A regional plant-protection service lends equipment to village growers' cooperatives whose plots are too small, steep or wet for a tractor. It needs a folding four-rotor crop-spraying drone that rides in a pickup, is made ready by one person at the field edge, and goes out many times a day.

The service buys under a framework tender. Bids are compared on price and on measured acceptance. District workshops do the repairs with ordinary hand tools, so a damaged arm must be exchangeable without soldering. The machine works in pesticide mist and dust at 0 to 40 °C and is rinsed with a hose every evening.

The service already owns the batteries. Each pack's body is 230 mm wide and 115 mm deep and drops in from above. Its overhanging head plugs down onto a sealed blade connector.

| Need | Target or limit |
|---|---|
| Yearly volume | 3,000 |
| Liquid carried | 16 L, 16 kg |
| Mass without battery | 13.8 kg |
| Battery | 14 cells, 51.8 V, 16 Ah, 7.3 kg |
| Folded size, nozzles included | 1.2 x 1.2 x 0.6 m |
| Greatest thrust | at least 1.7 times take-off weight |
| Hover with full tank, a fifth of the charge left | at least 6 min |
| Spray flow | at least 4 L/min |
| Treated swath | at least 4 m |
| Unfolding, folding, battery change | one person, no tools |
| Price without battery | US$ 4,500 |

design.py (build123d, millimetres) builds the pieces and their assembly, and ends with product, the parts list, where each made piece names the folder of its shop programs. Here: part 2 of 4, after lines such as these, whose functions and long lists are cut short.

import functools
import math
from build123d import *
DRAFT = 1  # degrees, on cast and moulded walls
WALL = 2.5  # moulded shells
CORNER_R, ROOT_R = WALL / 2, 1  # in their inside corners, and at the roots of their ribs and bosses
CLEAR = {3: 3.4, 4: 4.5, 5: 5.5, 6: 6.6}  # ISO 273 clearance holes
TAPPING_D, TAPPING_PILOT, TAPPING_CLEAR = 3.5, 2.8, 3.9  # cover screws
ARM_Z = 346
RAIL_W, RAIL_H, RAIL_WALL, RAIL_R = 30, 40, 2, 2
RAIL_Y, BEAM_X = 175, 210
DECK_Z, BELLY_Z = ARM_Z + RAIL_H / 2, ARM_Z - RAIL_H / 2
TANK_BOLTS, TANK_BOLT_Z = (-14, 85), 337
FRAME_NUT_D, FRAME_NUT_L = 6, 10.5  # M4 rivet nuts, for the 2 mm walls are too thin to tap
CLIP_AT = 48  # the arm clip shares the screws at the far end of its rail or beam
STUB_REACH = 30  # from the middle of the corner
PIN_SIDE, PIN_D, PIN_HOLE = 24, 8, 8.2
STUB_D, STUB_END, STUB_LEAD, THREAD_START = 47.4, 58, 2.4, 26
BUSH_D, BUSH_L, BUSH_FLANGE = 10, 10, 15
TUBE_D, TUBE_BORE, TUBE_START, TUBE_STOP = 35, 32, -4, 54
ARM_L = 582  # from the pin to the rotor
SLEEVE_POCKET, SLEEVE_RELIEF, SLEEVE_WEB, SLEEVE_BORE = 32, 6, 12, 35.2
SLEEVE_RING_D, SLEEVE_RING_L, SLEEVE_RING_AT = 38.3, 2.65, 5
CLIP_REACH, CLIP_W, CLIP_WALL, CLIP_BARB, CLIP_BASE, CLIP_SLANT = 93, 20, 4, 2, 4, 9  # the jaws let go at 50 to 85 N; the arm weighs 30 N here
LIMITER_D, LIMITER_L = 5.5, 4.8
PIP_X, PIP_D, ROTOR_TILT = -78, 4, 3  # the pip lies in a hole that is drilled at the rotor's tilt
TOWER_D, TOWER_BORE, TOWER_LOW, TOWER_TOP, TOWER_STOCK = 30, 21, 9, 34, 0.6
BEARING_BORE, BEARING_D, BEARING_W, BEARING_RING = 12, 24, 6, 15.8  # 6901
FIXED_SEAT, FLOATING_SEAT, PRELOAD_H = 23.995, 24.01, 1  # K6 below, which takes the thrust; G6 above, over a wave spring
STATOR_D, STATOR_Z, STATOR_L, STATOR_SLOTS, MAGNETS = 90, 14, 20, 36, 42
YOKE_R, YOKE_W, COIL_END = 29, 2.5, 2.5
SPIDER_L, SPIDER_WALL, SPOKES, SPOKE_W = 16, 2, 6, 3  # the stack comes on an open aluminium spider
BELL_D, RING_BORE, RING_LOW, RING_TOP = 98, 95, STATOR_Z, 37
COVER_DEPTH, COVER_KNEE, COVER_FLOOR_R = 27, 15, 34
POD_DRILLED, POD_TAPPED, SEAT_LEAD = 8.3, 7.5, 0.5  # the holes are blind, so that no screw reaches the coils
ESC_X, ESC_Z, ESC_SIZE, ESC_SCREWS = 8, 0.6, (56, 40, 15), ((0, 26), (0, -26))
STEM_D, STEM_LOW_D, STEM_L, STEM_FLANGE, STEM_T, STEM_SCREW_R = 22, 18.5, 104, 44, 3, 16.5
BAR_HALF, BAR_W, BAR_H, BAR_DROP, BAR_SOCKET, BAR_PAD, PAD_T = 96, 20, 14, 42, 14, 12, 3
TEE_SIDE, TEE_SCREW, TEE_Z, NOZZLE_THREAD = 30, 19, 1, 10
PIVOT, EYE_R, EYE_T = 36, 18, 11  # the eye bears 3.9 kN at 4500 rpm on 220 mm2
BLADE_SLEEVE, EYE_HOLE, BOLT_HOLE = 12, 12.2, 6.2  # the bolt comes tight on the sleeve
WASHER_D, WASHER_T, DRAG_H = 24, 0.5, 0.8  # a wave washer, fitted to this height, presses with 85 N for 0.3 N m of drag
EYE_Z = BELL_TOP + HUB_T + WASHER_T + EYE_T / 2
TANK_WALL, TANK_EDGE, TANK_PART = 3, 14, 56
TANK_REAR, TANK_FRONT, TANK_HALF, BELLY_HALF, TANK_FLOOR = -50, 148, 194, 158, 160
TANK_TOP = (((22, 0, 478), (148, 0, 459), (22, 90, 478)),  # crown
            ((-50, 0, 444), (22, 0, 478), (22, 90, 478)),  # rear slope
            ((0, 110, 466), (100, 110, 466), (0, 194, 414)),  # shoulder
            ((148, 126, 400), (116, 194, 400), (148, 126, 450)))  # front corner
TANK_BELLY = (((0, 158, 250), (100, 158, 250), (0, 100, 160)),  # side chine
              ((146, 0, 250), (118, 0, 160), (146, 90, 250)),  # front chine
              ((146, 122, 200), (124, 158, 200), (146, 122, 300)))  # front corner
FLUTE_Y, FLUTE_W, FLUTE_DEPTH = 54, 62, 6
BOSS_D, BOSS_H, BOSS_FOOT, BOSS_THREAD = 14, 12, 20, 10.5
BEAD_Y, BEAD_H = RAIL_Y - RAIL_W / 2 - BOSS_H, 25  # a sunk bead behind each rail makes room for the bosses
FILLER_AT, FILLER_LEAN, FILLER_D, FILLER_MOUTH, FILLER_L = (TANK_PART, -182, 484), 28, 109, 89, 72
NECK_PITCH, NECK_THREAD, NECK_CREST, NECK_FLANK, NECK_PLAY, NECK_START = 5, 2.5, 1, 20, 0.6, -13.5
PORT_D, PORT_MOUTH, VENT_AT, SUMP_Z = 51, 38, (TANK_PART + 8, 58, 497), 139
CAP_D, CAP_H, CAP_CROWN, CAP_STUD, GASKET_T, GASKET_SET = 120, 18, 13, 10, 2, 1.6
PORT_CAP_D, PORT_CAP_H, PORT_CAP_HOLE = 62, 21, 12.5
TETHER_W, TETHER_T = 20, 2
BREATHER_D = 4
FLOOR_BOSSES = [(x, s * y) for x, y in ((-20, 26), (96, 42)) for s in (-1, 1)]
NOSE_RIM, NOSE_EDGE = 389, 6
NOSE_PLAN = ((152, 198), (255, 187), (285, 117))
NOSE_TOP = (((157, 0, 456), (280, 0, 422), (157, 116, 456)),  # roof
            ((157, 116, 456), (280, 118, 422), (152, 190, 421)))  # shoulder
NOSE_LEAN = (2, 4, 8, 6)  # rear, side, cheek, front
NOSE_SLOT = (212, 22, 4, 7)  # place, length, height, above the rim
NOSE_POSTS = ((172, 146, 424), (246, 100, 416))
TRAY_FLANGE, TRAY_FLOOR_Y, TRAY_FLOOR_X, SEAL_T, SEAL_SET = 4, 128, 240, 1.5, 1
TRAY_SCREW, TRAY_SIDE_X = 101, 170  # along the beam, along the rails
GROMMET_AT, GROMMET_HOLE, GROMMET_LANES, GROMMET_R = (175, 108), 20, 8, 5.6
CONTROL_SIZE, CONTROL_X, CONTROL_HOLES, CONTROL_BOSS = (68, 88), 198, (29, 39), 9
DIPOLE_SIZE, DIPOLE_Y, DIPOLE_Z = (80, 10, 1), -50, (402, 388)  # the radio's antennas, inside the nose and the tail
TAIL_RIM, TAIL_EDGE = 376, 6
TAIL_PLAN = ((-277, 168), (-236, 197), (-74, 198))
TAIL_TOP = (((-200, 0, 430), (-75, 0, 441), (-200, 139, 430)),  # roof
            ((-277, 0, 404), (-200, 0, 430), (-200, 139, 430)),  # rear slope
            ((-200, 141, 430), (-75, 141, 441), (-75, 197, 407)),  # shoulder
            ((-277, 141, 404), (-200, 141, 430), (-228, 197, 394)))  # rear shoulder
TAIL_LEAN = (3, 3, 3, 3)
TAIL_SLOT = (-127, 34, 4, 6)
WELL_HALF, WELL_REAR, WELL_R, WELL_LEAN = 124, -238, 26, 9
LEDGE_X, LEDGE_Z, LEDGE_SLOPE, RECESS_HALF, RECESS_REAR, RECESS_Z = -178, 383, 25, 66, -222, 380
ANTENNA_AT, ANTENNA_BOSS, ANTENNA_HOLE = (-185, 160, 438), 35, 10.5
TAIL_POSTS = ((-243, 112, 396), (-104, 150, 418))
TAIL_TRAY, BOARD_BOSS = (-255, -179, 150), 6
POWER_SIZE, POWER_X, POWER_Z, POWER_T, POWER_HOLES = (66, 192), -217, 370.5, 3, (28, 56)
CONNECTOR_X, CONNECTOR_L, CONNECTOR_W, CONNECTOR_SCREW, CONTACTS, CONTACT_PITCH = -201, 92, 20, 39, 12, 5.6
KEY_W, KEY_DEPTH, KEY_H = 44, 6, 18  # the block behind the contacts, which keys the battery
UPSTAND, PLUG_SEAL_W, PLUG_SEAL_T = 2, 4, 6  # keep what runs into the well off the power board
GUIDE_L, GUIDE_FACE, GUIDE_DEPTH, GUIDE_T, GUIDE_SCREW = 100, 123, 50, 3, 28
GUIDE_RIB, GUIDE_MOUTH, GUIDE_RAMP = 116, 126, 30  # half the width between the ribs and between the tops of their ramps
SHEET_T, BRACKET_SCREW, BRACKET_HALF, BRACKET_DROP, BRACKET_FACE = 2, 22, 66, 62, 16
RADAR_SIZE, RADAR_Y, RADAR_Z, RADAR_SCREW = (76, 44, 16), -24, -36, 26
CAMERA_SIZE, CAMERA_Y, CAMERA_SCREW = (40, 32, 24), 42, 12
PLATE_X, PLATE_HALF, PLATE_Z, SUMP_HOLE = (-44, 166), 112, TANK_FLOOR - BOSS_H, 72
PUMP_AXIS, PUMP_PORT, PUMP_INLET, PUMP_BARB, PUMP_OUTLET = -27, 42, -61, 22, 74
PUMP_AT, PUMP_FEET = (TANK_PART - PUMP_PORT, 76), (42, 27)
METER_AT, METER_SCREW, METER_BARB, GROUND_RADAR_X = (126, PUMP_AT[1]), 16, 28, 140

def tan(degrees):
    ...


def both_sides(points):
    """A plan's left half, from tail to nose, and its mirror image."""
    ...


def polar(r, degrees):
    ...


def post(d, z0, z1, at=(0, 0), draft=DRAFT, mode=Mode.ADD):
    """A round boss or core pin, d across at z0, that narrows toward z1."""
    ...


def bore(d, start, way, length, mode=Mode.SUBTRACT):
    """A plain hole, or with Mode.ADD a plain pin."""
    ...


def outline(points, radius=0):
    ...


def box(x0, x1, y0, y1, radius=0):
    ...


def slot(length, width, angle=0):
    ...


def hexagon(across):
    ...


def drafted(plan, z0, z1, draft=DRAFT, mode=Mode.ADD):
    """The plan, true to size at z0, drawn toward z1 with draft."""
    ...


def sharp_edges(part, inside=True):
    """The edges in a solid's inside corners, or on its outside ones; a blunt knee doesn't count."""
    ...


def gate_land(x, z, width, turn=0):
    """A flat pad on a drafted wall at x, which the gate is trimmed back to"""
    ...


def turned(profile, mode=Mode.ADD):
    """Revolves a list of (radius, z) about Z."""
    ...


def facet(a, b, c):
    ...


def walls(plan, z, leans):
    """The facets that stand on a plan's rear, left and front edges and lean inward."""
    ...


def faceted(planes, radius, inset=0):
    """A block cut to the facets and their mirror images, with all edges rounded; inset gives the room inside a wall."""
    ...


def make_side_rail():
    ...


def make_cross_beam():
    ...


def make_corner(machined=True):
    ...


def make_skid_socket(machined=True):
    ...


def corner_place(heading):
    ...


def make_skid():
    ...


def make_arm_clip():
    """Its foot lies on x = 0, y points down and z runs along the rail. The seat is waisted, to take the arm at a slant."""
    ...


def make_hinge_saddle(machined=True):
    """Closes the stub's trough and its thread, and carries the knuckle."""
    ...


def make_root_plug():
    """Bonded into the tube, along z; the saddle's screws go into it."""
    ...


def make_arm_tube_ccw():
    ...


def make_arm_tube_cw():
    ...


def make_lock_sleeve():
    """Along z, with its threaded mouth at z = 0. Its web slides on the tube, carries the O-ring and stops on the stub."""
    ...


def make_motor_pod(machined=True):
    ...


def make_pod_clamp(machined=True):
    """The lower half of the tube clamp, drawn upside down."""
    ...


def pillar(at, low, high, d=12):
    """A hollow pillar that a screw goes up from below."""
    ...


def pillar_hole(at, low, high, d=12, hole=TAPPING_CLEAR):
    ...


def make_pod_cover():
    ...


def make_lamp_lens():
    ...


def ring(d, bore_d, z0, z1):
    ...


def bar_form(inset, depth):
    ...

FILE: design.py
def make_nozzle_bar():
    """An inverted V of channel section; the stem's foot stands on z = 0."""
    with BuildPart() as bar:
        add(bar_form(0, BAR_H))
        drafted(box(-1.4, 1.4, STEM_LOW_D / 2, TEE_SCREW), -BAR_H, 0)
        post(STEM_LOW_D + 7.4, -BAR_H, BAR_SOCKET)
        post(8, -BAR_H, TEE_Z, (0, TEE_SCREW))
        add(bar_form(WALL, BAR_H + 10), mode=Mode.SUBTRACT)
        post(STEM_LOW_D + 2.4, -BAR_H, -PAD_T, mode=Mode.SUBTRACT)
        fillet(sharp_edges(bar.part).filter_by_position(Axis.Z, -BAR_DROP - BAR_H, -PAD_T / 2).filter_by_position(Axis.Y, -BAR_W / 2, BAR_W / 2), CORNER_R)
        fillet(sharp_edges(bar.part), ROOT_R)
        post(STEM_LOW_D + 0.9, BAR_SOCKET, 0, mode=Mode.SUBTRACT)
        post(CLEAR[5], -PAD_T, 0, draft=0, mode=Mode.SUBTRACT)
        post(TAPPING_PILOT + 0.15, TEE_Z, -BAR_H, (0, TEE_SCREW), DRAFT / 2, Mode.SUBTRACT)
        for x in (-BAR_HALF, BAR_HALF):
            post(NOZZLE_THREAD + 0.3, -BAR_DROP - 4, 1 - BAR_DROP, (x, 0), 0, Mode.SUBTRACT)
    return bar.part


# ---------------------------------------------------------------- tank

FILLER = Pos(*FILLER_AT) * Rot(FILLER_LEAN, 0, 0)
SUMP = Pos(TANK_PART, 0, SUMP_Z) * Rot(180, 0, 0)


def tank_form(inset):
    """The tank's outside, or with inset the room inside its wall."""
    flat = lambda at, way: Plane(at, z_dir=way)
    top = [*(facet(*f) for f in TANK_TOP), flat((TANK_REAR, 0, 0), (-1, 0, 0)), flat((TANK_FRONT, 0, 0), (1, 0, 0)), flat((0, TANK_HALF, 0), (0, 1, 0)), flat((0, 0, DECK_Z), (0, 0, -1))]
    belly = [*(facet(*f) for f in TANK_BELLY), flat((TANK_REAR + 2, 0, 0), (-1, 0, 0)), flat((TANK_FRONT - 2, 0, 0), (1, 0, 0)), flat((0, BELLY_HALF, 0), (0, 1, 0)),
             flat((0, 0, TANK_FLOOR), (0, 0, -1)), flat((0, 0, DECK_Z + 40), (0, 0, 1))]
    with BuildPart() as form:
        add(faceted(belly, TANK_EDGE + 2, inset))
        y, z = BEAD_Y - inset, BEAD_H / 2 + inset * tan(22.5)
        for side in (1, -1):
            bead = outline([(side * y, z), (side * y, -z), (side * (y + 30), -z - 30), (side * (y + 30), z + 30)], 4 + inset)
            extrude(Plane.YZ * Pos(0, TANK_BOLT_Z) * bead, 200, both=True, mode=Mode.SUBTRACT)
            fillet(form.edges(Select.NEW), TANK_WALL + 1 - inset)
        add(faceted(top, TANK_EDGE, inset))
        fillet(form.edges(Select.NEW), 1.5 + inset)
        with BuildPart(mode=Mode.PRIVATE) as filler:
            with BuildSketch(Plane.XZ) as section:
                r, rim, collar = FILLER_D / 2, CAP_D / 2, -CAP_H - 2.5
                half = [(r, 0), (r, collar), (rim + 2, collar - 1.5), (rim + 1, collar - 11.5), (rim - 25, -FILLER_L)]
                add(outline([*half, *((-x, z) for x, z in reversed(half))]))
                fillet(section.vertices().group_by(Axis.Y)[-2], 1.5)
                if inset:
                    offset(amount=-inset, kind=Kind.ARC)
                split(bisect_by=Plane.YZ)
            revolve(axis=Axis.Z)
        add(FILLER * filler.part)
        fillet(form.edges(Select.NEW), 2 + inset)
        for z0, z1, at in ((VENT_AT[2] - 40, VENT_AT[2] - inset, VENT_AT[:2]), (TANK_FLOOR + 10, SUMP_Z - inset, (TANK_PART, 0))):
            post(PORT_D - 2 * inset, z0, z1, at, 0)
            fillet(form.edges(Select.NEW), 2 + inset)
        with BuildPart(mode=Mode.PRIVATE) as flute:
            grown = inset * (1 / math.cos(math.radians(30)) - tan(30))
            plan = box(-FLUTE_W / 2 - grown, FLUTE_W / 2 + grown, TANK_FLOOR + 70 - grown, 428 + grown, 16 + grown)
            extrude(Plane.YZ.offset(TANK_REAR - 1 + inset) * plan, FLUTE_DEPTH + 2, dir=(1, 0, 0), taper=30)
            fillet(flute.faces().sort_by(Axis.X)[-1].edges(), 3 + inset)
        for y in (-FLUTE_Y, FLUTE_Y):
            add(Pos(0, y) * flute.part, mode=Mode.SUBTRACT)
    return form.part


def thread_ridge(root_r, way, z, start, angle):
    """A piece of right-hand neck thread that stands out from root_r (way -1: inward); z is its height at 0 degrees."""
    crest, foot = NECK_CREST / 2, NECK_CREST / 2 + (NECK_THREAD + 0.4) * tan(NECK_FLANK)
    section = [(root_r - way * 0.4, -foot), (root_r + way * NECK_THREAD, -crest), (root_r + way * NECK_THREAD, crest), (root_r - way * 0.4, foot)]
    line = Helix(NECK_PITCH, NECK_PITCH * angle / 360, root_r, mode=Mode.PRIVATE).edge()
    return Pos(0, 0, z + NECK_PITCH * start / 360) * Rot(0, 0, start) * Solid.sweep((Plane.XZ * outline(section)).face(), line, is_frenet=True)


def neck_threads():
    """A turn and a half on each neck, broken at the mould's parting."""
    necks = ((FILLER, FILLER_D), (Pos(*VENT_AT), PORT_D), (SUMP, PORT_D))
    return [place * thread_ridge(d / 2, 1, NECK_START, start, 150) for place, d in necks for start in (105, 285, 465)]


CAP_THREAD, CAP_CHAMFER, CAP_RELIEF, GASKET_RECESS = (-16, -5.5), 1.5, 0.3, 1
CAP_GROOVE = NECK_PITCH - NECK_CREST - 2 * NECK_THREAD * tan(NECK_FLANK)
CAP_PHASE = NECK_START + NECK_PITCH / 2 - NECK_CREST - (NECK_THREAD - NECK_PLAY) * tan(NECK_FLANK) - 0.1  # the groove's height at 0 degrees, when the cap is tight


def cap_bore(d, rim, machined):
    """Hollows a cap for a neck of diameter d, from its rim to the gasket."""
    root, (start, end) = d / 2 + NECK_THREAD + NECK_PLAY, CAP_THREAD
    crest = root - NECK_THREAD
    turned([(0, rim), (root + 0.4, rim), (root + 0.2, start), (crest - 0.05, start + CAP_CHAMFER), (crest - 0.25, GASKET_SET), (0, GASKET_SET)], Mode.SUBTRACT)
    if not machined:
        return
    turned([(0, rim), (crest, rim), (crest, end - CAP_CHAMFER), (root + CAP_RELIEF, end), (root + CAP_RELIEF, GASKET_SET - GASKET_RECESS), (0, GASKET_SET - GASKET_RECESS)], Mode.SUBTRACT)
    wide = CAP_GROOVE / 2 + (NECK_THREAD + 0.3) * tan(NECK_FLANK)
    section = [(crest - 0.3, -wide), (root, -CAP_GROOVE / 2), (root, CAP_GROOVE / 2), (crest - 0.3, wide)]
    turn = Solid.sweep((Plane.XZ * outline(section)).face(), Helix(NECK_PITCH, NECK_PITCH, root, mode=Mode.PRIVATE).edge(), is_frenet=True)
    for k in (-1, 0, 1):
        add(Pos(0, 0, CAP_PHASE + k * NECK_PITCH) * turn, mode=Mode.SUBTRACT)


def tank_holes():
    """(place, way, diameter) of what is cut after blowing; the sump is the blow neck."""
    return [(tuple(Plane(FILLER).origin), tuple(-Plane(FILLER).z_dir), FILLER_MOUTH), (VENT_AT, (0, 0, -1), PORT_MOUTH)]


def make_tank():
    with BuildPart() as tank:
        add(tank_form(0))
        add(tank_form(TANK_WALL), mode=Mode.SUBTRACT)
        add(neck_threads())
        for at, way, d in tank_holes():
            bore(d, Vector(at) - Vector(way), way, TANK_WALL + 3)
    return tank.part


def grips(count, r, z0, z1, width):
    with BuildPart(mode=Mode.PRIVATE) as rib:
        drafted(outline([(r - 1.5, -width), (r + 1.3, -width / 2), (r + 1.3, width / 2), (r - 1.5, width)]), z0, z1, 1.5 * DRAFT)
    with PolarLocations(0, count):
        add(rib.part)


def make_filler_cap(machined=True):
    """The neck's rim lies at z = 0."""
    r, neck, roof = CAP_D / 2, FILLER_D / 2 + NECK_THREAD + NECK_PLAY, GASKET_SET + WALL
    with BuildPart() as cap:
        turned([(0, -CAP_H), (r + 0.3, -CAP_H), (r - 0.1, roof - 1.5), (r - 1.6, roof), (neck - 6, roof), (neck - 8, roof + 1.5), (10, CAP_CROWN), (CAP_STUD / 2, CAP_CROWN),
                (CAP_STUD / 2 - 0.1, CAP_CROWN + 3), (BREATHER_D / 2, CAP_CROWN + 3), (BREATHER_D / 2, CAP_CROWN + 0.5), (2.6, CAP_CROWN + 0.5), (2.8, CAP_CROWN - WALL), (9.7, CAP_CROWN - WALL),
                (neck - 9, roof + 1.3 - WALL), (neck - 7.5, GASKET_SET), (0, GASKET_SET)])
        cap_bore(FILLER_D, -CAP_H, machined)
        grips(18, r, -CAP_H, -2, 3)
    return cap.part


PORT_ROOF = GASKET_SET + 3


def make_port_cap(machined=True):
    """Closes the vent and the sump."""
    r, rim = PORT_CAP_D / 2, PORT_ROOF - PORT_CAP_H
    with BuildPart() as cap:
        turned([(PORT_CAP_HOLE / 2, rim), (r + 0.2, rim), (r - 0.2, PORT_ROOF - 2), (r - 2.2, PORT_ROOF), (PORT_CAP_HOLE / 2, PORT_ROOF)])
        cap_bore(PORT_D, rim, machined)
        grips(20, r - 0.4, rim, -1, 1.6)
    return cap.part


FILLER_GASKET, PORT_GASKET = (FILLER_D + 1, FILLER_D - 9), (PORT_D + 1, 12)  # tight in their recesses; the port's gasket also seals the stem that goes through its cap


def make_filler_gasket():
    return ring(*FILLER_GASKET, 0, GASKET_T)


def make_port_gasket():
    return ring(*PORT_GASKET, 0, GASKET_T)


TETHER_LOW, TETHER_RING, TETHER_HOLE, TETHER_BEND = -CAP_H - 0.3 - TETHER_T, 9.5, FILLER_D + 2, 72
TETHER_R = (CAP_CROWN - TETHER_LOW - TETHER_T) / 2


def make_cap_tether():
    """A ring round the neck, a strap bent back over the cap, and an eye on the cap's stud."""
    with BuildPart() as tether:
        for z, outer, inner in ((TETHER_LOW, FILLER_D / 2 + TETHER_RING, TETHER_HOLE / 2), (CAP_CROWN, TETHER_W / 2 + 1, CAP_STUD / 2 - 0.2)):
            with BuildSketch(Plane.XY.offset(z)):
                Circle(outer)
                Rectangle(TETHER_BEND, TETHER_W, align=(Align.MIN, Align.CENTER))
                Circle(inner, mode=Mode.SUBTRACT)
            extrude(amount=TETHER_T)
        with BuildSketch(Plane.XZ):
            with Locations((TETHER_BEND, CAP_CROWN - TETHER_R)):
                Circle(TETHER_R + TETHER_T)
                Circle(TETHER_R, mode=Mode.SUBTRACT)
                Rectangle(60, 60, align=(Align.MIN, Align.CENTER), mode=Mode.INTERSECT)
        extrude(amount=TETHER_W / 2, both=True)
    return tether.part


# ---------------------------------------------------------------- covers

def side_slot(size, rim, side):
    """The room of a side core that makes a vent slot."""
    x, length, height, above = size
    plane = Plane((x, side * 215, rim + above), x_dir=(1, 0, 0), z_dir=(0, -side, 0))
    with BuildPart() as room:
        extrude(plane * box(-length / 2 - 0.4, length / 2 + 0.4, -height / 2 - 0.4, height / 2 + 0.4, 1.5), 30, taper=DRAFT)
    return room.part


@functools.cache
def nose_form(inset):
    return faceted([*(facet(*f) for f in NOSE_TOP), *walls(NOSE_PLAN, NOSE_RIM, NOSE_LEAN), Plane((0, 0, NOSE_RIM - 12), z_dir=(0, 0, -1))], NOSE_EDGE, inset)


def shell_of(form, rim, posts, drain):
    with BuildPart() as shell:
        for x, y, z in posts:
            for side in (1, -1):
                post(8, z + 40, z, (x, side * y), DRAFT / 2)
                post(TAPPING_PILOT + 0.15, z, z + 40, (x, side * y), DRAFT / 2, Mode.SUBTRACT)
        add(form(WALL / 2), mode=Mode.INTERSECT)
        add(form(0) - form(WALL))
        split(bisect_by=Plane.XY.offset(rim), keep=Keep.TOP)
        for side in (1, -1):
            add(side_slot(drain, rim, side), mode=Mode.SUBTRACT)
    return shell.part


def make_nose_cover():
    return shell_of(nose_form, NOSE_RIM, NOSE_POSTS, NOSE_SLOT)


def well(inset):
    """The battery's well, its ledge and the connector's recess; inset gives the back of their wall."""
    with BuildPart() as room:
        drafted(box(WELL_REAR - inset, 40, -WELL_HALF - inset, WELL_HALF + inset, WELL_R + inset), TAIL_RIM - 10, 470, -WELL_LEAN)
        with BuildPart(mode=Mode.PRIVATE) as ledge:
            lip = LEDGE_X - inset
            profile = [(lip + 1, TAIL_RIM - 20), (lip - 0.5, LEDGE_Z - inset), (lip - 100, LEDGE_Z - inset + 100 * tan(LEDGE_SLOPE)), (lip - 100, TAIL_RIM - 20)]
            extrude(Plane.XZ * outline(profile), 160, both=True)
            drafted(box(RECESS_REAR - inset, 0, -RECESS_HALF - inset, RECESS_HALF + inset, 8 + inset), RECESS_Z - inset, 440, -12, Mode.SUBTRACT)
        add(ledge.part, mode=Mode.SUBTRACT)
        if not inset:
            fillet(sharp_edges(room.part, inside=False).filter_by_position(Axis.Z, RECESS_Z - 1, ANTENNA_AT[2]), CORNER_R)
    return room.part


@functools.cache
def tail_form(inset):
    x, y, z = ANTENNA_AT
    with BuildPart() as form:
        add(faceted([*(facet(*f) for f in TAIL_TOP), *walls(TAIL_PLAN, TAIL_RIM, TAIL_LEAN), Plane((0, 0, TAIL_RIM - 9), z_dir=(0, 0, -1))], TAIL_EDGE, inset))
        for side in (1, -1):
            post(ANTENNA_BOSS + 7 - 2 * inset, z - 40, z - inset, (x, side * y), 5)
        if not inset:
            fillet(sharp_edges(form.part), CORNER_R)
        add(well(inset), mode=Mode.SUBTRACT)
        if inset == WALL:
            fillet(sharp_edges(form.part, inside=False).filter_by_position(Axis.Z, TAIL_RIM - 5, z), CORNER_R)
    return form.part


def connector_plan(grown=0):
    """The battery connector with its key block, about its middle."""
    with BuildSketch() as plan:
        add(slot(CONNECTOR_L + 2 * grown, CONNECTOR_W + 2 * grown, 90))
        add(box(-CONNECTOR_W / 2 - KEY_DEPTH - grown, 0, -KEY_W / 2 - grown, KEY_W / 2 + grown, 2 + grown))
    return plan.sketch


def make_battery_surround():
    x, y, z = ANTENNA_AT
    with BuildPart() as surround:
        add(shell_of(tail_form, TAIL_RIM, TAIL_POSTS, TAIL_SLOT))
        gate_land(TAIL_PLAN[0][0], TAIL_RIM, 16)
        for side in (1, -1):
            post(ANTENNA_HOLE, z - WALL, z, (x, side * y), 0, Mode.SUBTRACT)
        drafted(Pos(CONNECTOR_X, 0) * connector_plan(WALL), RECESS_Z, RECESS_Z + UPSTAND, 0)
        fillet(sharp_edges(surround.part).filter_by_position(Axis.Z, RECESS_Z - 0.05, RECESS_Z + 0.05).filter_by_position(Axis.Y, -RECESS_HALF, RECESS_HALF), ROOT_R)
        drafted(Pos(CONNECTOR_X, 0) * connector_plan(0.5), RECESS_Z - WALL, RECESS_Z + UPSTAND, -DRAFT, Mode.SUBTRACT)
    return surround.part

TRAY_RIM = NOSE_RIM - SEAL_SET


@functools.cache
def tray_form(inset):
    edge = [plane.offset(-TRAY_FLANGE) for plane in walls(NOSE_PLAN, TRAY_RIM, (-3, -5, -5, -5))]
    flanks = [facet((0, TRAY_FLOOR_Y, DECK_Z), (0, 197, DECK_Z + 15), (100, TRAY_FLOOR_Y, DECK_Z)), facet((TRAY_FLOOR_X, 0, DECK_Z), (TRAY_FLOOR_X, 100, DECK_Z), (285, 0, DECK_Z + 17))]
    return faceted([*edge, *flanks, Plane((0, 0, DECK_Z), z_dir=(0, 0, -1)), Plane((0, 0, TRAY_RIM + 12), z_dir=(0, 0, 1))], 5, inset)


def control_holes():
    return [(CONTROL_X + a * CONTROL_HOLES[0], b * CONTROL_HOLES[1]) for a in (-1, 1) for b in (-1, 1)]


def make_nose_tray():
    floor = DECK_Z + WALL
    with BuildPart() as tray:
        add(tray_form(0))
        split(bisect_by=Plane.XY.offset(TRAY_RIM), keep=Keep.BOTTOM)
        drafted(outline(both_sides(NOSE_PLAN), NOSE_EDGE), TRAY_RIM, TRAY_RIM - WALL)
        for side in (1, -1):
            post(15, DECK_Z + 13.5, DECK_Z, (TRAY_SIDE_X, side * RAIL_Y))
        fillet(sharp_edges(tray.part), CORNER_R)
        add(tray_form(WALL), mode=Mode.SUBTRACT)
        for side in (1, -1):
            post(10, TRAY_RIM, floor, (TRAY_SIDE_X, side * RAIL_Y), mode=Mode.SUBTRACT)
            for x, y, z in NOSE_POSTS:
                with BuildPart(mode=Mode.PRIVATE) as column:
                    pillar((x, side * y), DECK_Z, z)
                    add(tray_form(WALL / 2) + Pos(x, side * y, TRAY_RIM + 30) * Box(20, 20, 60, mode=Mode.PRIVATE), mode=Mode.INTERSECT)
                add(column.part)
                pillar_hole((x, side * y), DECK_Z - 1, z)
            for x, y in ((BEAM_X, TRAY_SCREW), (TRAY_SIDE_X, RAIL_Y)):
                post(CLEAR[4], DECK_Z, floor, (x, side * y), 0, Mode.SUBTRACT)
            post(GROMMET_HOLE, DECK_Z, floor, (GROMMET_AT[0], side * GROMMET_AT[1]), 0, Mode.SUBTRACT)
        for at in control_holes():
            post(8.4, floor, DECK_Z + CONTROL_BOSS, at)
            post(4, DECK_Z + CONTROL_BOSS, floor - 0.5, at, 0, Mode.SUBTRACT)
        fillet(sharp_edges(tray.part).filter_by_position(Axis.Z, floor - 0.1, TRAY_RIM).filter_by_position(Axis.Y, RAIL_W / 2 - RAIL_Y, RAIL_Y - RAIL_W / 2), ROOT_R)
    return tray.part


RAMP_TOP = TAIL_RIM - 0.3 - DECK_Z
RAMP_FOOT = RAMP_TOP - (GUIDE_MOUTH - GUIDE_RIB) / tan(GUIDE_RAMP)


def make_battery_guide():
    """Lies on a rail, whose middle is y = 0. Its ramps lead the battery from the well's wall on to its ribs at +y; the battery's head rests on the ramps, and latches under the lower edge."""
    face, inner, half, mouth = RAIL_Y - GUIDE_FACE, RAIL_W / 2, GUIDE_L / 2, RAIL_Y - GUIDE_MOUTH
    _, y, z = TAIL_POSTS[1]
    with BuildPart() as guide:
        drafted(box(-half + 1, half - 1, face - 3.2, face), 0, -GUIDE_DEPTH, DRAFT / 2)
        for u in (-half / 2, half / 2):
            drafted(box(u - 1.6, u + 1.6, face - 2, RAIL_Y - GUIDE_RIB), 0, -GUIDE_DEPTH, DRAFT / 2)
        fillet(sharp_edges(guide.part), ROOT_R)
        drafted(box(-half, half, -inner + 1, face, 4), 0, GUIDE_T)
        for u in (-half + 4.5, -half / 3, half / 3, half - 4.5):
            drafted(box(u - 1.5, u + 1.5, inner + 0.1, face - 1), 0, -RAIL_H, DRAFT / 2)
        fillet(sharp_edges(guide.part).filter_by(lambda edge: edge.length > 2 * GUIDE_T), CORNER_R)
        for u in (-half / 2, half / 2):
            drafted(box(u - 1.6, u + 1.6, mouth - 5, RAIL_Y - GUIDE_RIB), 0, RAMP_TOP, DRAFT / 2)
        split(bisect_by=Plane((0, mouth, RAMP_TOP), z_dir=(0, 1, tan(GUIDE_RAMP))), keep=Keep.BOTTOM)
        pillar((0, RAIL_Y - y), GUIDE_T - 1, z - DECK_Z)
        fillet(sharp_edges(guide.part).filter_by(GeomType.CIRCLE).sort_by(Axis.Y)[0], CORNER_R)
        pillar_hole((0, RAIL_Y - y), 0, z - DECK_Z)
        for u in (-GUIDE_SCREW, GUIDE_SCREW):
            post(CLEAR[4], 0, GUIDE_T, (u, 0), 0, Mode.SUBTRACT)
    return guide.part


def power_holes():
    return [(POWER_X + a * POWER_HOLES[0], b * POWER_HOLES[1]) for a in (-1, 1) for b in (-1, 1)]


def tail_tray_form(inset):
    rear, front, half = TAIL_TRAY
    with BuildPart() as form:
        drafted(box(rear + inset, front - inset, inset - half, half - inset, 8 - inset), TAIL_RIM - 0.2 + inset, DECK_Z + inset, 2 * DRAFT)
        fillet(form.edges().group_by(Axis.Z)[0], CORNER_R + WALL - inset)
    return form.part


def tail_notch(side):
    """Lets the power leads out."""
    with BuildPart() as notch:
        drafted(Pos(0, side * TAIL_TRAY[2]) * box(-232, -185, -6, 6), TAIL_RIM, DECK_Z + WALL, 5)
    return notch.part


def make_tail_tray():
    """Carries the power board on the rear beam, and closes the surround from below."""
    floor, (x, y, z) = DECK_Z + WALL, TAIL_POSTS[0]
    with BuildPart() as tray:
        add(tail_tray_form(0))
        add(tail_tray_form(WALL), mode=Mode.SUBTRACT)
        for side in (1, -1):
            pillar((x, side * y), floor - 1, z)
            pillar_hole((x, side * y), DECK_Z, z)
            post(CLEAR[4], DECK_Z, floor, (-BEAM_X, side * TRAY_SCREW), 0, Mode.SUBTRACT)
            post(10, floor, POWER_Z, (CONNECTOR_X, side * CONNECTOR_SCREW))
            post(CLEAR[4] + 0.1, POWER_Z, DECK_Z, (CONNECTOR_X, side * CONNECTOR_SCREW), DRAFT / 2, Mode.SUBTRACT)
            add(tail_notch(side), mode=Mode.SUBTRACT)
        for at in power_holes():
            post(8, floor, POWER_Z, at)
            post(8, DECK_Z, DECK_Z - BOARD_BOSS, at)
            post(TAPPING_PILOT + 0.15, POWER_Z, DECK_Z - BOARD_BOSS, at, DRAFT / 2, Mode.SUBTRACT)
        fillet(sharp_edges(tray.part).filter_by(GeomType.CIRCLE).filter_by_position(Axis.Z, DECK_Z, floor + 0.1), ROOT_R)
    return tray.part


SEAL_W = 6


def make_nose_seal():
    with BuildPart() as seal:
        with BuildSketch():
            add(outline(both_sides(NOSE_PLAN), NOSE_EDGE))
            offset(outline(both_sides(NOSE_PLAN)), -SEAL_W, kind=Kind.INTERSECTION, mode=Mode.SUBTRACT)
        extrude(amount=SEAL_T)
    return seal.part


def make_connector_seal():
    """Hugs the connector, and is squeezed between the power board and the floor of the surround."""
    with BuildPart() as seal:
        extrude(connector_plan(PLUG_SEAL_W) - connector_plan(-0.2), PLUG_SEAL_T)
    return seal.part


def board(size, thickness, holes):
    with BuildPart() as pcb:
        extrude(box(-size[0] / 2, size[0] / 2, -size[1] / 2, size[1] / 2, 3), thickness)
        for x, y, d in holes:
            bore(d, (x, y, 0), (0, 0, 1), thickness)
    return pcb.part


POWER_BOARD_HOLES = [*((x - POWER_X, y, 3.7) for x, y in power_holes()), *((CONNECTOR_X - POWER_X, s * CONNECTOR_SCREW, 4.3) for s in (1, -1))]
CONTACT_HOLE = 3  # the battery connector's pins, first the plus pole's; its two middle blades only guide
CONTACT_PINS = [(x, side * (k + 0.5) * CONTACT_PITCH) for side in (1, -1) for k in range(1, CONTACTS // 2) for x in (-CONTACT_PITCH / 2, CONTACT_PITCH / 2)]
CONTROL_BOARD_HOLES = [(x - CONTROL_X, y, 3.2) for x, y in control_holes()]
CONTROL_T = 1.6
MOTOR_PLUGS, MOTOR_POLES, MOTOR_PLUG_Y, TERMINAL_H = (-230, -202), 14, 86, 7  # pairs of M5 terminals for a rear and a front arm, at each end
SMALL_PLUG_X, PUMP_PLUG_Y = -239, 36  # the pumps' XT30 sockets, with the control board's between them
CONTROL_PLUGS = {name: (pitch * (k - len(names) // 2), y) for y, pitch, names in (
    (38, 10, ("rear left", "front left", "left pump", "left meter", "level")), (-38, 10, ("rear right", "front right", "right pump", "right meter", "terrain radar")),
    (28, 16, ("supply", "RTK", "camera")), (-28, 16, ("rear radar", "radio", "front radar"))) for k, name in enumerate(names)}


def make_power_board():
    return board(POWER_SIZE, POWER_T, [*POWER_BOARD_HOLES, *((CONNECTOR_X - POWER_X + x, y, CONTACT_HOLE) for x, y in CONTACT_PINS)])


def make_control_board():
    return board(CONTROL_SIZE, CONTROL_T, CONTROL_BOARD_HOLES)


BRACKET_BACK, BRACKET_BEND = -12, 2
BRACKET_HOLES = [*((RADAR_Y + s * RADAR_SCREW, RADAR_Z) for s in (1, -1)), *((CAMERA_Y + s * CAMERA_SCREW, RADAR_Z) for s in (1, -1))]


def make_sensor_bracket():
    """Screwed under a beam, whose underside is z = 0; its face looks along +x."""
    with BuildPart() as bracket:
        with BuildSketch(Plane.XZ) as side:
            add(outline([(BRACKET_BACK, 0), (BRACKET_FACE, 0), (BRACKET_FACE, -BRACKET_DROP), (BRACKET_FACE - SHEET_T, -BRACKET_DROP), (BRACKET_FACE - SHEET_T, -SHEET_T), (BRACKET_BACK, -SHEET_T)]))
            for x, z, r in ((BRACKET_FACE, 0, BRACKET_BEND + SHEET_T), (BRACKET_FACE - SHEET_T, -SHEET_T, BRACKET_BEND)):
                fillet(side.vertices().sort_by_distance((x, z, 0))[0], r)
        extrude(amount=BRACKET_HALF, both=True)
        for s in (1, -1):
            bore(CLEAR[4], (0, s * BRACKET_SCREW, 0), (0, 0, -1), SHEET_T)
        for y, z in BRACKET_HOLES:
            bore(CLEAR[3], (BRACKET_FACE, y, z), (-1, 0, 0), SHEET_T)
    return bracket.part


def pump_screws():
    return [(PUMP_AT[0] + a * PUMP_FEET[0], side * PUMP_AT[1] + b * PUMP_FEET[1]) for side in (1, -1) for a in (-1, 1) for b in (-1, 1)]


def meter_screws():
    return [(METER_AT[0], side * METER_AT[1] + b * METER_SCREW) for side in (1, -1) for b in (-1, 1)]


def ground_radar_screws():
    return [(GROUND_RADAR_X, s * RADAR_SCREW) for s in (1, -1)]


PLATE_PLAN = both_sides([(PLATE_X[0], PLATE_HALF), (PLATE_X[1] - 24, PLATE_HALF), (PLATE_X[1], PLATE_HALF - 56)])


def plate_holes():
    return [(TANK_PART, 0, SUMP_HOLE), *((*p, CLEAR[5]) for p in FLOOR_BOSSES), *((*p, CLEAR[4]) for p in pump_screws()), *((*p, CLEAR[3]) for p in meter_screws() + ground_radar_screws()),
            (-6, 0, 32), *((PUMP_AT[0], s * PUMP_AT[1], 48) for s in (1, -1))]


def make_pump_plate():
    with BuildPart() as plate:
        extrude(outline(PLATE_PLAN, 8), SHEET_T)
        for x, y, d in plate_holes():
            bore(d, (x, y, 0), (0, 0, 1), SHEET_T)
    return plate.part


# ---------------------------------------------------------------- bought parts

KEY = {3: 2.5, 4: 3, 5: 4, 6: 5}


def cap_screw(d, length):
    """ISO 4762"""
    r = {3: 5.5, 4: 7, 5: 8.5, 6: 10}[d] / 2
    with BuildPart() as screw:
        turned([(0, -length), (d / 2 - 0.4, -length), (d / 2, 0.4 - length), (d / 2, 0), (r, 0), (r, 0.9 * d), (r - 0.1 * d, d), (0, d)])
        extrude(Pos(0, 0, d) * hexagon(KEY[d]), -0.55 * d, mode=Mode.SUBTRACT)
    return screw.part


def button_screw(d, length):
    """ISO 7380"""
    r, h, key = {3: (2.85, 1.65, 2), 4: (3.8, 2.2, 2.5), 5: (4.75, 2.75, 3), 8: (7, 4.4, 5)}[d]
    with BuildPart() as screw:
        with BuildSketch(Plane.XZ):
            with BuildLine():
                Polyline((0.45 * r, h), (0, h), (0, -length), (d / 2 - 0.4, -length), (d / 2, 0.4 - length), (d / 2, 0), (r, 0), (r, 0.15 * h))
                ThreePointArc((r, 0.15 * h), (0.78 * r, 0.64 * h), (0.45 * r, h))
            make_face()
        revolve(axis=Axis.Z)
        extrude(Pos(0, 0, h) * hexagon(key), -0.6 * h, mode=Mode.SUBTRACT)
    return screw.part


def tapping_screw(length):
    with BuildPart() as screw:
        turned([(0, -length), (0.35, -length), (TAPPING_D / 2, 2.8 - length), (TAPPING_D / 2, 0), (3.3, 0), (3.3, 1.7), (2.25, 2.9), (0, 2.9)])
        for angle in (0, 90):
            extrude(Pos(0, 0, 2.9) * slot(3.6, 0.8, angle), -1.6, mode=Mode.SUBTRACT)
    return screw.part


def lock_nut(d):
    """ISO 7040"""
    across, h, total = {5: (8, 4.7, 6.2), 8: (13, 6.8, 9.2)}[d]
    with BuildPart() as nut:
        extrude(hexagon(across), h)
        post(0.92 * across, h, total, draft=15)
        bore(d, (0, 0, 0), (0, 0, 1), total)
    return nut.part


def thin_nut(d, across, h):
    with BuildPart() as nut:
        extrude(hexagon(across), h)
        bore(d, (0, 0, 0), (0, 0, 1), h)
    return nut.part


def round_part(*profile):
    with BuildPart() as part:
        turned(profile)
    return part.part


def make_hinge_bush():
    r = PIN_D / 2 + 0.05
    return round_part((r, 1), (BUSH_FLANGE / 2, 1), (BUSH_FLANGE / 2, 0), (BUSH_D / 2, 0), (BUSH_D / 2, 1 - BUSH_L), (r, 1 - BUSH_L))


def wave_washer(d, bore_d, free, waves, thick=0.3):
    """At its free height, about z = 0."""
    steps = 8 * waves
    rims = [Edge.make_spline([Vector(*polar(r, 360 * k / steps), (free - thick) / 2 * math.cos(math.tau * waves * k / steps) - thick / 2) for k in range(steps)], periodic=True)
            for r in (bore_d / 2, d / 2)]
    with BuildPart() as washer:
        extrude(Face.make_surface_from_curves(*rims), thick, dir=(0, 0, 1))
    return washer.part


def make_blade_spring():
    return wave_washer(WASHER_D, EYE_HOLE + 0.1, DRAG_H + 0.5, 3)


def make_bearing_spring():
    return wave_washer(BEARING_D - 0.5, BEARING_D - 5, PRELOAD_H + 0.4, 4)


def make_sleeve_ring():
    with BuildPart() as o_ring:
        Torus((TUBE_D + SLEEVE_RING_D) / 4, 1)
    return o_ring.part


def make_stator():
    inside, seat = YOKE_R - YOKE_W, TOWER_D / 2 + 0.02
    with BuildPart() as stator:
        with BuildSketch(Plane.XY.offset(STATOR_Z)):
            Circle(YOKE_R)
            with PolarLocations(36, STATOR_SLOTS):
                Rectangle(2 * (STATOR_D / 2 - 36) - 0.1, 3)
            with PolarLocations(STATOR_D / 2 - 0.8, STATOR_SLOTS):
                Rectangle(1.4, 6)
            Circle(inside, mode=Mode.SUBTRACT)
        extrude(amount=STATOR_L)
        with BuildSketch(Plane.XY.offset(STATOR_Z)):
            Circle(inside)
            Circle(inside - SPIDER_WALL, mode=Mode.SUBTRACT)
            Circle(seat + SPIDER_WALL)
            with PolarLocations((seat + inside) / 2, SPOKES):
                Rectangle(inside - seat - SPIDER_WALL, SPOKE_W)
            Circle(seat, mode=Mode.SUBTRACT)
        extrude(amount=SPIDER_L)
        post(2 * (seat + SEAT_LEAD), STATOR_Z, STATOR_Z + SEAT_LEAD, draft=45, mode=Mode.SUBTRACT)
        with BuildSketch(Plane.XY.offset(STATOR_Z - COIL_END)):
            with PolarLocations(0, STATOR_SLOTS):
                add(outline([(30, -2.4), (42.5, -3.3), (42.5, 3.3), (30, 2.4)]))
        extrude(amount=STATOR_L + 2 * COIL_END)
    return stator.part


def make_magnet_ring():
    with BuildPart() as rotor:
        add(ring(BELL_D, RING_BORE, RING_LOW, RING_TOP))
        with BuildSketch(Plane.XY.offset(STATOR_Z)):
            with PolarLocations(STATOR_D / 2 + 1.7, MAGNETS):
                Rectangle(2.4, 5.6)
        extrude(amount=STATOR_L)
    return rotor.part


def make_speed_controller():
    length, width, height = ESC_SIZE
    with BuildPart() as unit:
        extrude(box(ESC_X - length / 2, ESC_X + length / 2, -width / 2, width / 2, 4), -height)
        extrude(slot(2 * ESC_SCREWS[0][1] + 9, 9, 90), -2)
        extrude(Pos(0, 0, -3) * box(ESC_X + length / 2, ESC_X + length / 2 + 4, -12, 12), -6)  # the lamp
        for at in ESC_SCREWS:
            bore(CLEAR[3], (*at, 0), (0, 0, -1), 2)
    return unit.part


VALVE_Z, NOZZLE_L, FITTING_L, HOSE_BRANCH = -26, 61, 13, 6


def make_nozzle_body():
    """Its shank stands up through the bar's pad, whose underside is z = 0."""
    with BuildPart() as body:
        turned([(0, 9), (NOZZLE_THREAD / 2, 9), (NOZZLE_THREAD / 2, 0), (6.5, 0), (6.5, -14), (10, -17), (10, 6 - NOZZLE_L), (7.5, 4 - NOZZLE_L), (7.5, -NOZZLE_L - 8), (0, -NOZZLE_L - 8)])
        for d, x0, x1 in ((17, 0, 13), (28, 13, 25), (19, 25, 35)):
            bore(d, (x0, 0, VALVE_Z), (1, 0, 0), x1 - x0, Mode.ADD)
        for angle in range(0, 180, 45):
            extrude(Plane.YZ.offset(14) * Pos(0, VALVE_Z) * slot(31, 4, angle), 10)
        bore(5, (0, 0, 9), (0, 0, -1), NOZZLE_L + 17)
    return body.part


def make_nozzle_cap():
    with BuildPart() as cap:
        turned([(7.5, 0), (12.5, 0), (12.5, -13), (9, -17), (4, -17), (3.5, -22), (0.6, -22), (0.6, -14), (2.5, -8), (7.5, -8)])
        for x in (-13, 13):
            extrude(Pos(x, 0, -2) * slot(8, 4), -12)
    return cap.part


def make_hose_fitting():
    with BuildPart() as fitting:
        extrude(hexagon(14), 8)
        post(13, 8, FITTING_L, draft=0)
        bore(NOZZLE_THREAD, (0, 0, 0), (0, 0, 1), 7.5)
        bore(HOSE_BRANCH + 0.2, (0, 0, 0), (0, 0, 1), FITTING_L)
    return fitting.part


def make_fitting_collar():
    return round_part((4.1, 0), (5.5, 0), (5.5, 1.5), (7, 1.5), (7, 4), (4.1, 4))


TEE_ARM, TEE_RISE = 17, 7


def make_hose_tee():
    """Its lug's hole is the origin; the run lies along x and the branch points up."""
    out = TEE_SIDE - TEE_SCREW
    with BuildPart() as tee:
        bore(13, (-TEE_ARM, out, TEE_RISE), (1, 0, 0), 2 * TEE_ARM, Mode.ADD)
        bore(12, (0, out, TEE_RISE), (0, 0, 1), TEE_ARM, Mode.ADD)
        extrude(Pos(0, 4) * slot(17, 9, 90), 3)
        bore(TAPPING_CLEAR, (0, 0, 0), (0, 0, 1), 3)
        bore(HOSE_BRANCH + 0.2, (-TEE_ARM, out, TEE_RISE), (1, 0, 0), 2 * TEE_ARM)
        bore(8.1, (0, out, TEE_RISE), (0, 0, 1), TEE_ARM)
    return tee.part


def make_antenna():
    return round_part((0, -9), (5, -9), (5, 0), (16.5, 0), (16.5, 5), (12.5, 10), (11.5, 43), (9.5, 46), (0, 46))


def make_battery_connector():
    with BuildPart() as plug:
        extrude(connector_plan(), 9)
        extrude(box(-CONNECTOR_W / 2 - KEY_DEPTH, -CONNECTOR_W / 2 - 1, -KEY_W / 2, KEY_W / 2, 2), KEY_H)
        extrude(Pos(0, 0, KEY_H) * box(-CONNECTOR_W, -CONNECTOR_W / 2, 8 - KEY_W / 2, KEY_W / 2 - 8), -4, mode=Mode.SUBTRACT)
        with BuildSketch(Plane.XY.offset(9)):
            with GridLocations(0, CONTACT_PITCH, 1, CONTACTS):
                Rectangle(12, 1.4)
        extrude(amount=9)
        for at in CONTACT_PINS:
            post(CONTACT_HOLE - 0.2, 0, -POWER_T - 1, at, 0)
        for y in (-CONNECTOR_SCREW, CONNECTOR_SCREW):
            bore(CLEAR[4], (0, y, 0), (0, 0, 1), 9)
    return plug.part


def make_frame_nut():
    """Lies flush at z = 0; its countersunk head and the bulge that setting raises aren't drawn"""
    return ring(FRAME_NUT_D, 4, -FRAME_NUT_L, 0)


def make_clip_limiter():
    """Lets a frame screw come tight on metal, through the clip's plastic foot."""
    r = LIMITER_D / 2
    return round_part((2.1, 0), (r, 0), (r, LIMITER_L - 0.7), (4, LIMITER_L - 0.7), (4, LIMITER_L), (2.1, LIMITER_L))


def make_vent_patch():
    with BuildPart() as patch:
        extrude(box(-13.5, 13.5, -3.5, 3.5, 3), 0.3)
    return patch.part


def make_tank_boss():
    """Spin-welded to the outside of the tank at z = 0, so that the wall stays whole."""
    r, foot, floor = BOSS_D / 2, BOSS_FOOT / 2, BOSS_H - BOSS_THREAD
    return round_part((0, 0), (foot, 0), (foot, 2.5), (r + 1, 4.5), (r + 1, BOSS_H - 1.5), (r - 0.5, BOSS_H), (2.5, BOSS_H), (2.5, floor), (0, floor))


def screen_windows(pairs, width, z0, z1):
    """The windows of a basket; their mesh isn't drawn"""
    for k in range(pairs):
        extrude(Rot(0, 0, 180 * k / pairs) * Plane.XZ.location * box(-width / 2, width / 2, z0, z1, 3), 60, both=True, mode=Mode.SUBTRACT)


def make_strainer():
    r, flange = FILLER_MOUTH / 2 - 0.3, FILLER_GASKET[1] / 2 - 0.5
    with BuildPart() as basket:
        turned([(r - 1.5, 1.4), (flange, 1.4), (flange, 0), (r, 0), (r, -4), (r - 8, -46), (0, -46), (0, -45), (r - 9, -45), (r - 1.5, -4)])
        screen_windows(3, 30, -40, -10)
    return basket.part


def make_breather_valve():
    """Its head lies on the cap's stud, at z = 0, and keeps the tether on."""
    r = BREATHER_D / 2
    return round_part((0.8, 2.5), (5, 2.2), (7, 1), (7, 0), (r, 0), (r, -2.5), (r + 0.5, -2.5), (r - 0.5, -6), (0.8, -6))


LEVEL_L = 330  # the float hangs just over the tank's floor


def make_level_sensor():
    """A stem with a reed switch and a float; its collar lies on the cap's gasket, at z = 0."""
    return round_part((0, 11), (6, 11), (6, 0), (10, 0), (10, -4), (4, -4), (4, 36 - LEVEL_L), (14, 34 - LEVEL_L), (14, 8 - LEVEL_L), (4, 6 - LEVEL_L), (4, -LEVEL_L), (0, -LEVEL_L))


def make_outlet_filter():
    """A mesh thimble on a bulkhead stem, with its collar on the cap's gasket at z = 0."""
    with BuildPart() as thimble:
        turned([(4.5, 15), (6, 15), (6, 0), (17, 0), (17, -3), (16, -3), (15, -40), (0, -40), (0, -39), (14, -39), (15, -2), (4.5, -2)])
        screen_windows(2, 16, -36, -5)
    return thimble.part


MAIN_D, OUTLET_NUT_H, OUTLET_Z, OUTLET_SIDE, OUTLET_ARM = 12, 10, 28, 6.5, 22


def make_outlet_nut():
    """Screws on the filter's stem; the tee swivels on its spigot."""
    with BuildPart() as nut:
        extrude(hexagon(19), OUTLET_NUT_H + 2)
        post(13.9, OUTLET_NUT_H + 2, OUTLET_NUT_H + 10, draft=0)
        bore(12, (0, 0, 0), (0, 0, 1), OUTLET_NUT_H + 1)
        bore(9, (0, 0, 0), (0, 0, 1), OUTLET_Z)
    return nut.part


def make_outlet_tee():
    """Both its ports look to the tail."""
    with BuildPart() as tee:
        post(18, OUTLET_NUT_H + 2.1, OUTLET_Z, draft=0)
        extrude(Plane.YZ.offset(10) * Pos(0, OUTLET_Z) * slot(2 * OUTLET_SIDE + 17, 17), -OUTLET_ARM - 10)
        bore(14, (0, 0, 0), (0, 0, 1), OUTLET_Z)
        for y in (-OUTLET_SIDE, OUTLET_SIDE):
            bore(MAIN_D + 0.2, (2, y, OUTLET_Z), (-1, 0, 0), OUTLET_ARM + 2)
    return tee.part


def hose_union(end, way):
    """A 6.5 mm barb that ends at x = end, with the nut that clamps an 8 mm hose on it."""
    bore(12, (end - way * 16, 0, PUMP_AXIS), (way, 0, 0), 12, Mode.ADD)
    bore(8, (end - way * 10, 0, PUMP_AXIS), (way, 0, 0), 10)
    bore(6.5, (end - way * 10, 0, PUMP_AXIS), (way, 0, 0), 10, Mode.ADD)


def make_pump():
    """Hangs from z = 0 by its rubber feet; motor cover at -x, head at +x with the outlet ahead and, below, an inlet elbow whose barb looks back."""
    with BuildPart() as pump:
        for x in (-PUMP_FEET[0], PUMP_FEET[0]):
            extrude(Pos(x, 0) * slot(2 * PUMP_FEET[1] + 11, 11, 90), -8)
        bore(50, (-49, 0, PUMP_AXIS), (1, 0, 0), 40, Mode.ADD)
        extrude(Plane.YZ.offset(-10) * box(-22, 22, -50, -5, 8), 72)
        post(15, PUMP_AXIS, PUMP_INLET - 7, (PUMP_PORT, 0), 0)
        bore(10.5, (PUMP_PORT, 0, PUMP_INLET), (-1, 0, 0), PUMP_BARB, Mode.ADD)
        hose_union(PUMP_OUTLET, 1)
        bore(7, (PUMP_PORT, 0, PUMP_INLET), (-1, 0, 0), PUMP_BARB)
        post(8, PUMP_AXIS + 4, PUMP_INLET - 4, (PUMP_PORT, 0), 0, Mode.SUBTRACT)
        bore(4.5, (PUMP_PORT, 0, PUMP_AXIS), (1, 0, 0), PUMP_OUTLET - PUMP_PORT)
        bore(45, (-49, 0, PUMP_AXIS), (1, 0, 0), 20)
        bore(8.06, (-30, 0, PUMP_AXIS), (1, 0, 0), 30)
        for x in (-PUMP_FEET[0], PUMP_FEET[0]):
            for y in (-PUMP_FEET[1], PUMP_FEET[1]):
                bore(4, (x, y, 0), (0, 0, -1), 8)
    return pump.part


def make_pump_rotor():
    return round_part((0, -48), (22, -48), (22, -30), (4, -30), (4, -0.5), (0, -0.5))


def make_flow_meter():
    with BuildPart() as meter:
        extrude(slot(2 * METER_SCREW + 9, 9, 90), -7)
        post(26, 0, PUMP_AXIS - 9, draft=0)
        hose_union(-METER_BARB, -1)
        bore(8, (0, 0, PUMP_AXIS), (1, 0, 0), METER_BARB, Mode.ADD)
        bore(4.5, (-METER_BARB, 0, PUMP_AXIS), (1, 0, 0), 2 * METER_BARB)
        for y in (-METER_SCREW, METER_SCREW):
            bore(3, (0, y, 0), (0, 0, -1), 7)
    return meter.part


SPLITTER_L, SPLITTER_SIDE, SPLITTER_ON = 38, 6.5, 13


def make_splitter():
    """Pushed onto a flow meter's stem, along x."""
    with BuildPart() as splitter:
        bore(13, (0, 0, 0), (1, 0, 0), 18, Mode.ADD)
        extrude(Plane.YZ.offset(16) * slot(2 * SPLITTER_SIDE + 13, 13), SPLITTER_L - 16)
        bore(8, (0, 0, 0), (1, 0, 0), 20)
        extrude(Plane.YZ.offset(18) * slot(2 * SPLITTER_SIDE + 6, 6), 6, mode=Mode.SUBTRACT)
        for y in (-SPLITTER_SIDE, SPLITTER_SIDE):
            bore(8.1, (18, y, 0), (1, 0, 0), SPLITTER_L)
    return splitter.part


def cased(size, screw=None):
    """A sealed unit that stands on z = 0, with two tapped holes in its back."""
    length, width, height = size
    with BuildPart() as unit:
        extrude(box(-length / 2, length / 2, -width / 2, width / 2, 5), height)
        chamfer(unit.edges().group_by(Axis.Z)[-1], 2)
        for x in (-screw, screw) if screw else ():
            bore(3, (x, 0, 0), (0, 0, 1), 8)
    return unit.part


def make_link_antenna():
    """A flat dipole on a strip of circuit board."""
    length, width, thick = DIPOLE_SIZE
    with BuildPart() as dipole:
        extrude(box(-length / 2, length / 2, -width / 2, width / 2, 2), thick)
    return dipole.part


def make_camera():
    with BuildPart() as camera:
        add(cased(CAMERA_SIZE, CAMERA_SCREW))
        post(17, CAMERA_SIZE[2], CAMERA_SIZE[2] + 5, (-8, 0), 0)
        post(12, CAMERA_SIZE[2], CAMERA_SIZE[2] + 2, (10, 0), 0)
    return camera.part


def grommet_lane(lane):
    return GROMMET_R * math.cos(math.tau * lane / GROMMET_LANES), GROMMET_R * math.sin(math.tau * lane / GROMMET_LANES)


def make_grommet():
    """Grips and seals each lead in a hole of its own; the slits that lay them in aren't drawn"""
    r = GROMMET_HOLE / 2 + 0.6
    with BuildPart() as grommet:
        turned([(1.25, -2), (r + 2, -2), (r + 2, 0), (r, 0), (r, WALL), (r + 2, WALL), (r + 2, WALL + 2), (1.25, WALL + 2)])
        for lane in range(GROMMET_LANES):
            post(3, -2, WALL + 2, grommet_lane(lane), 0, Mode.SUBTRACT)
    return grommet.part


DAMPER_H = 8


def make_damper():
    return round_part((0, -5), (1.5, -5), (1.5, 0), (3.5, 0), (3.5, DAMPER_H), (1.5, DAMPER_H), (1.5, DAMPER_H - 5.5), (0, DAMPER_H - 5.5))


# ---------------------------------------------------------------- where everything lies

# name, heading of the open arm, sense of the rotor, distance along the frame from the corner's middle to the arm's clip
ARMS = (("front right", -45, 1, 2 * RAIL_Y - CLIP_AT), ("front left", 45, -1, 2 * BEAM_X - CLIP_AT), ("rear left", 135, 1, 2 * RAIL_Y - CLIP_AT), ("rear right", -135, -1, 2 * BEAM_X - CLIP_AT))
# as folded: the sleeve's mouth, the hub's turn, both blades' turns from straight, the nozzle bar's turn
POSE = ((60, 30, (91, -93), 175), (117, -90, (-98, 88.5), 45), (60, 2, (94, -90), 194), (117, 12, (91.5, -94.5), 90))
SLEEVE_HOME = STUB_END - SLEEVE_POCKET
BLADE_FOLD = (-113, 148)  # of an anticlockwise blade, to a screw of the hub and to the other blade


def fold_angle(clip):
    """The turn from open until the tube lies in its clip."""
    along = clip + (STUB_REACH - PIN_SIDE) / math.sqrt(2)
    out = RAIL_W / 2 + CLIP_REACH - (STUB_REACH + PIN_SIDE) / math.sqrt(2)
    return 135 - math.degrees(math.atan2(out, along) - math.asin(PIN_SIDE / math.hypot(out, along)))


UP = Rot(180, 0, 0)  # a screw that goes in from below
ALONG = Rot(0, 90, 0)  # turns a piece's z onto x
FOLD = [fold_angle(arm[3]) for arm in ARMS]
CORNER = [corner_place(arm[1]) for arm in ARMS]
ARM = [c * Pos(0, PIN_SIDE) * Rot(0, 0, a) * Pos(0, -PIN_SIDE) for c, a in zip(CORNER, FOLD)]
POD = [a * Pos(ARM_L, 0) * Rot(arm[2] * ROTOR_TILT, 0, 0) for a, arm in zip(ARM, ARMS)]
ROTOR = [p * Rot(0, 0, pose[1]) for p, pose in zip(POD, POSE)]
EYE = [r * Rot(0, 0, 180 * k) * Pos(PIVOT, 0, EYE_Z) for r in ROTOR for k in (0, 1)]
BLADE = [e * Rot(0, 0, POSE[i // 2][2][i % 2]) for i, e in enumerate(EYE)]
SLEEVE = [a * Pos(pose[0], 0) * ALONG for a, pose in zip(ARM, POSE)]
STEM = [p * Pos(0, 0, -COVER_DEPTH) for p in POD]
BAR = [s * Pos(0, 0, -STEM_L) * Rot(0, 0, pose[3]) for s, pose in zip(STEM, POSE)]
PAD = [b * Rot(0, 0, 180 * k) * Pos(BAR_HALF, 0, -BAR_DROP) for b in BAR for k in (0, 1)]
NOZZLE = [p * Pos(0, 0, -PAD_T) * Rot(0, 0, -90 * (i == 5)) for i, p in enumerate(PAD)]
TEE = [b * Pos(0, TEE_SCREW, TEE_Z) for b in BAR]
TEE_PORTS = [Pos(0, TEE_SIDE - TEE_SCREW, TEE_RISE) * Rot(0, a, 0) * Pos(0, 0, TEE_ARM) for a in (0, 90, -90)]
RAIL = [Pos(0, -RAIL_Y, ARM_Z), Pos(0, RAIL_Y, ARM_Z) * Rot(0, 0, 180)]
BEAM = [Pos(BEAM_X, 0, ARM_Z) * Rot(0, 0, 90), Pos(-BEAM_X, 0, ARM_Z) * Rot(0, 0, -90)]
CLIP = [m * Pos(at, -RAIL_W / 2) * Rot(0, 0, -90) * Rot(-90, 0, 0) for m, at in zip((BEAM[0], RAIL[1], BEAM[1], RAIL[0]), (RAIL_Y - CLIP_AT, BEAM_X - CLIP_AT) * 2)]
GUIDE = [Pos(TAIL_POSTS[1][0], -RAIL_Y, DECK_Z), Pos(TAIL_POSTS[1][0], RAIL_Y, DECK_Z) * Rot(0, 0, 180)]
BRACKET = [Pos(BEAM_X, 0, BELLY_Z), Pos(-BEAM_X, 0, BELLY_Z) * Rot(0, 0, 180)]
FACING = Plane((BRACKET_FACE, 0, RADAR_Z), x_dir=(0, 1, 0), z_dir=(1, 0, 0)).location

UNDER_PLATE = PLATE_Z - SHEET_T
PUMP = [Pos(PUMP_AT[0], s * PUMP_AT[1], UNDER_PLATE) for s in (1, -1)]
METER = [Pos(METER_AT[0], s * METER_AT[1], UNDER_PLATE) for s in (1, -1)]
SPLITTER = [m * Pos(METER_BARB - SPLITTER_ON, 0, PUMP_AXIS) for m in METER]
PORT = [Pos(*VENT_AT), SUMP]
OUTLET = SUMP * Pos(0, 0, PORT_ROOF)
SIDE_BOSS = [Pos(x, s * BEAD_Y, TANK_BOLT_Z) * Rot(-90 * s, 0, 0) for s in (1, -1) for x in TANK_BOLTS]
FLOOR_BOSS = [Pos(x, y, TANK_FLOOR) * UP for x, y in FLOOR_BOSSES]
ANTENNA = [Pos(ANTENNA_AT[0], s * ANTENNA_AT[1], ANTENNA_AT[2]) for s in (1, -1)]
CONTROL_Z = DECK_Z + CONTROL_BOSS + DAMPER_H
RECEIVER_SIZE, RECEIVER_AT = (56, 36, 16), (196, 72)


def over_vent(side):
    """On its film of adhesive inside the nose cover, over a vent slot."""
    wall = walls(NOSE_PLAN, NOSE_RIM, NOSE_LEAN)[1].offset(-WALL - 0.04)
    x, z, (u, v, w) = NOSE_SLOT[0], NOSE_RIM + NOSE_SLOT[3], wall.z_dir
    y = wall.origin.Y - (u * (x - wall.origin.X) + w * (z - wall.origin.Z)) / v
    return Plane((x, side * y, z), x_dir=(v, -side * u, 0), z_dir=(-u, -side * v, -w)).location


def inside_wall(wall, z):
    """On its film of adhesive inside the front wall of the nose or the rear wall of the tail."""
    wall = wall.offset(-WALL - 0.04)
    return Plane((wall.origin.X - (z - wall.origin.Z) * wall.z_dir.Z / wall.z_dir.X, DIPOLE_Y, z), x_dir=(0, 1, 0), z_dir=-wall.z_dir).location


DIPOLE = [inside_wall(wall, z) for wall, z in zip((walls(NOSE_PLAN, NOSE_RIM, NOSE_LEAN)[-1], walls(TAIL_PLAN, TAIL_RIM, TAIL_LEAN)[0]), DIPOLE_Z)]


def at_hole(at, way):
    """A screw's place: its shank points along way."""
    return Plane(at, z_dir=-Vector(way)).location


if __name__ == "__main__":
    side_rail, cross_beam, corner, socket, skid, clip = make_side_rail(), make_cross_beam(), make_corner(), make_skid_socket(), make_skid(), make_arm_clip()
    saddle, plug, tube_ccw, tube_cw, sleeve, bush, o_ring = make_hinge_saddle(), make_root_plug(), make_arm_tube_ccw(), make_arm_tube_cw(), make_lock_sleeve(), make_hinge_bush(), make_sleeve_ring()
    pod, clamp, pod_cover, lens, esc, stator, magnets = make_motor_pod(), make_pod_clamp(), make_pod_cover(), make_lamp_lens(), make_speed_controller(), make_stator(), make_magnet_ring()
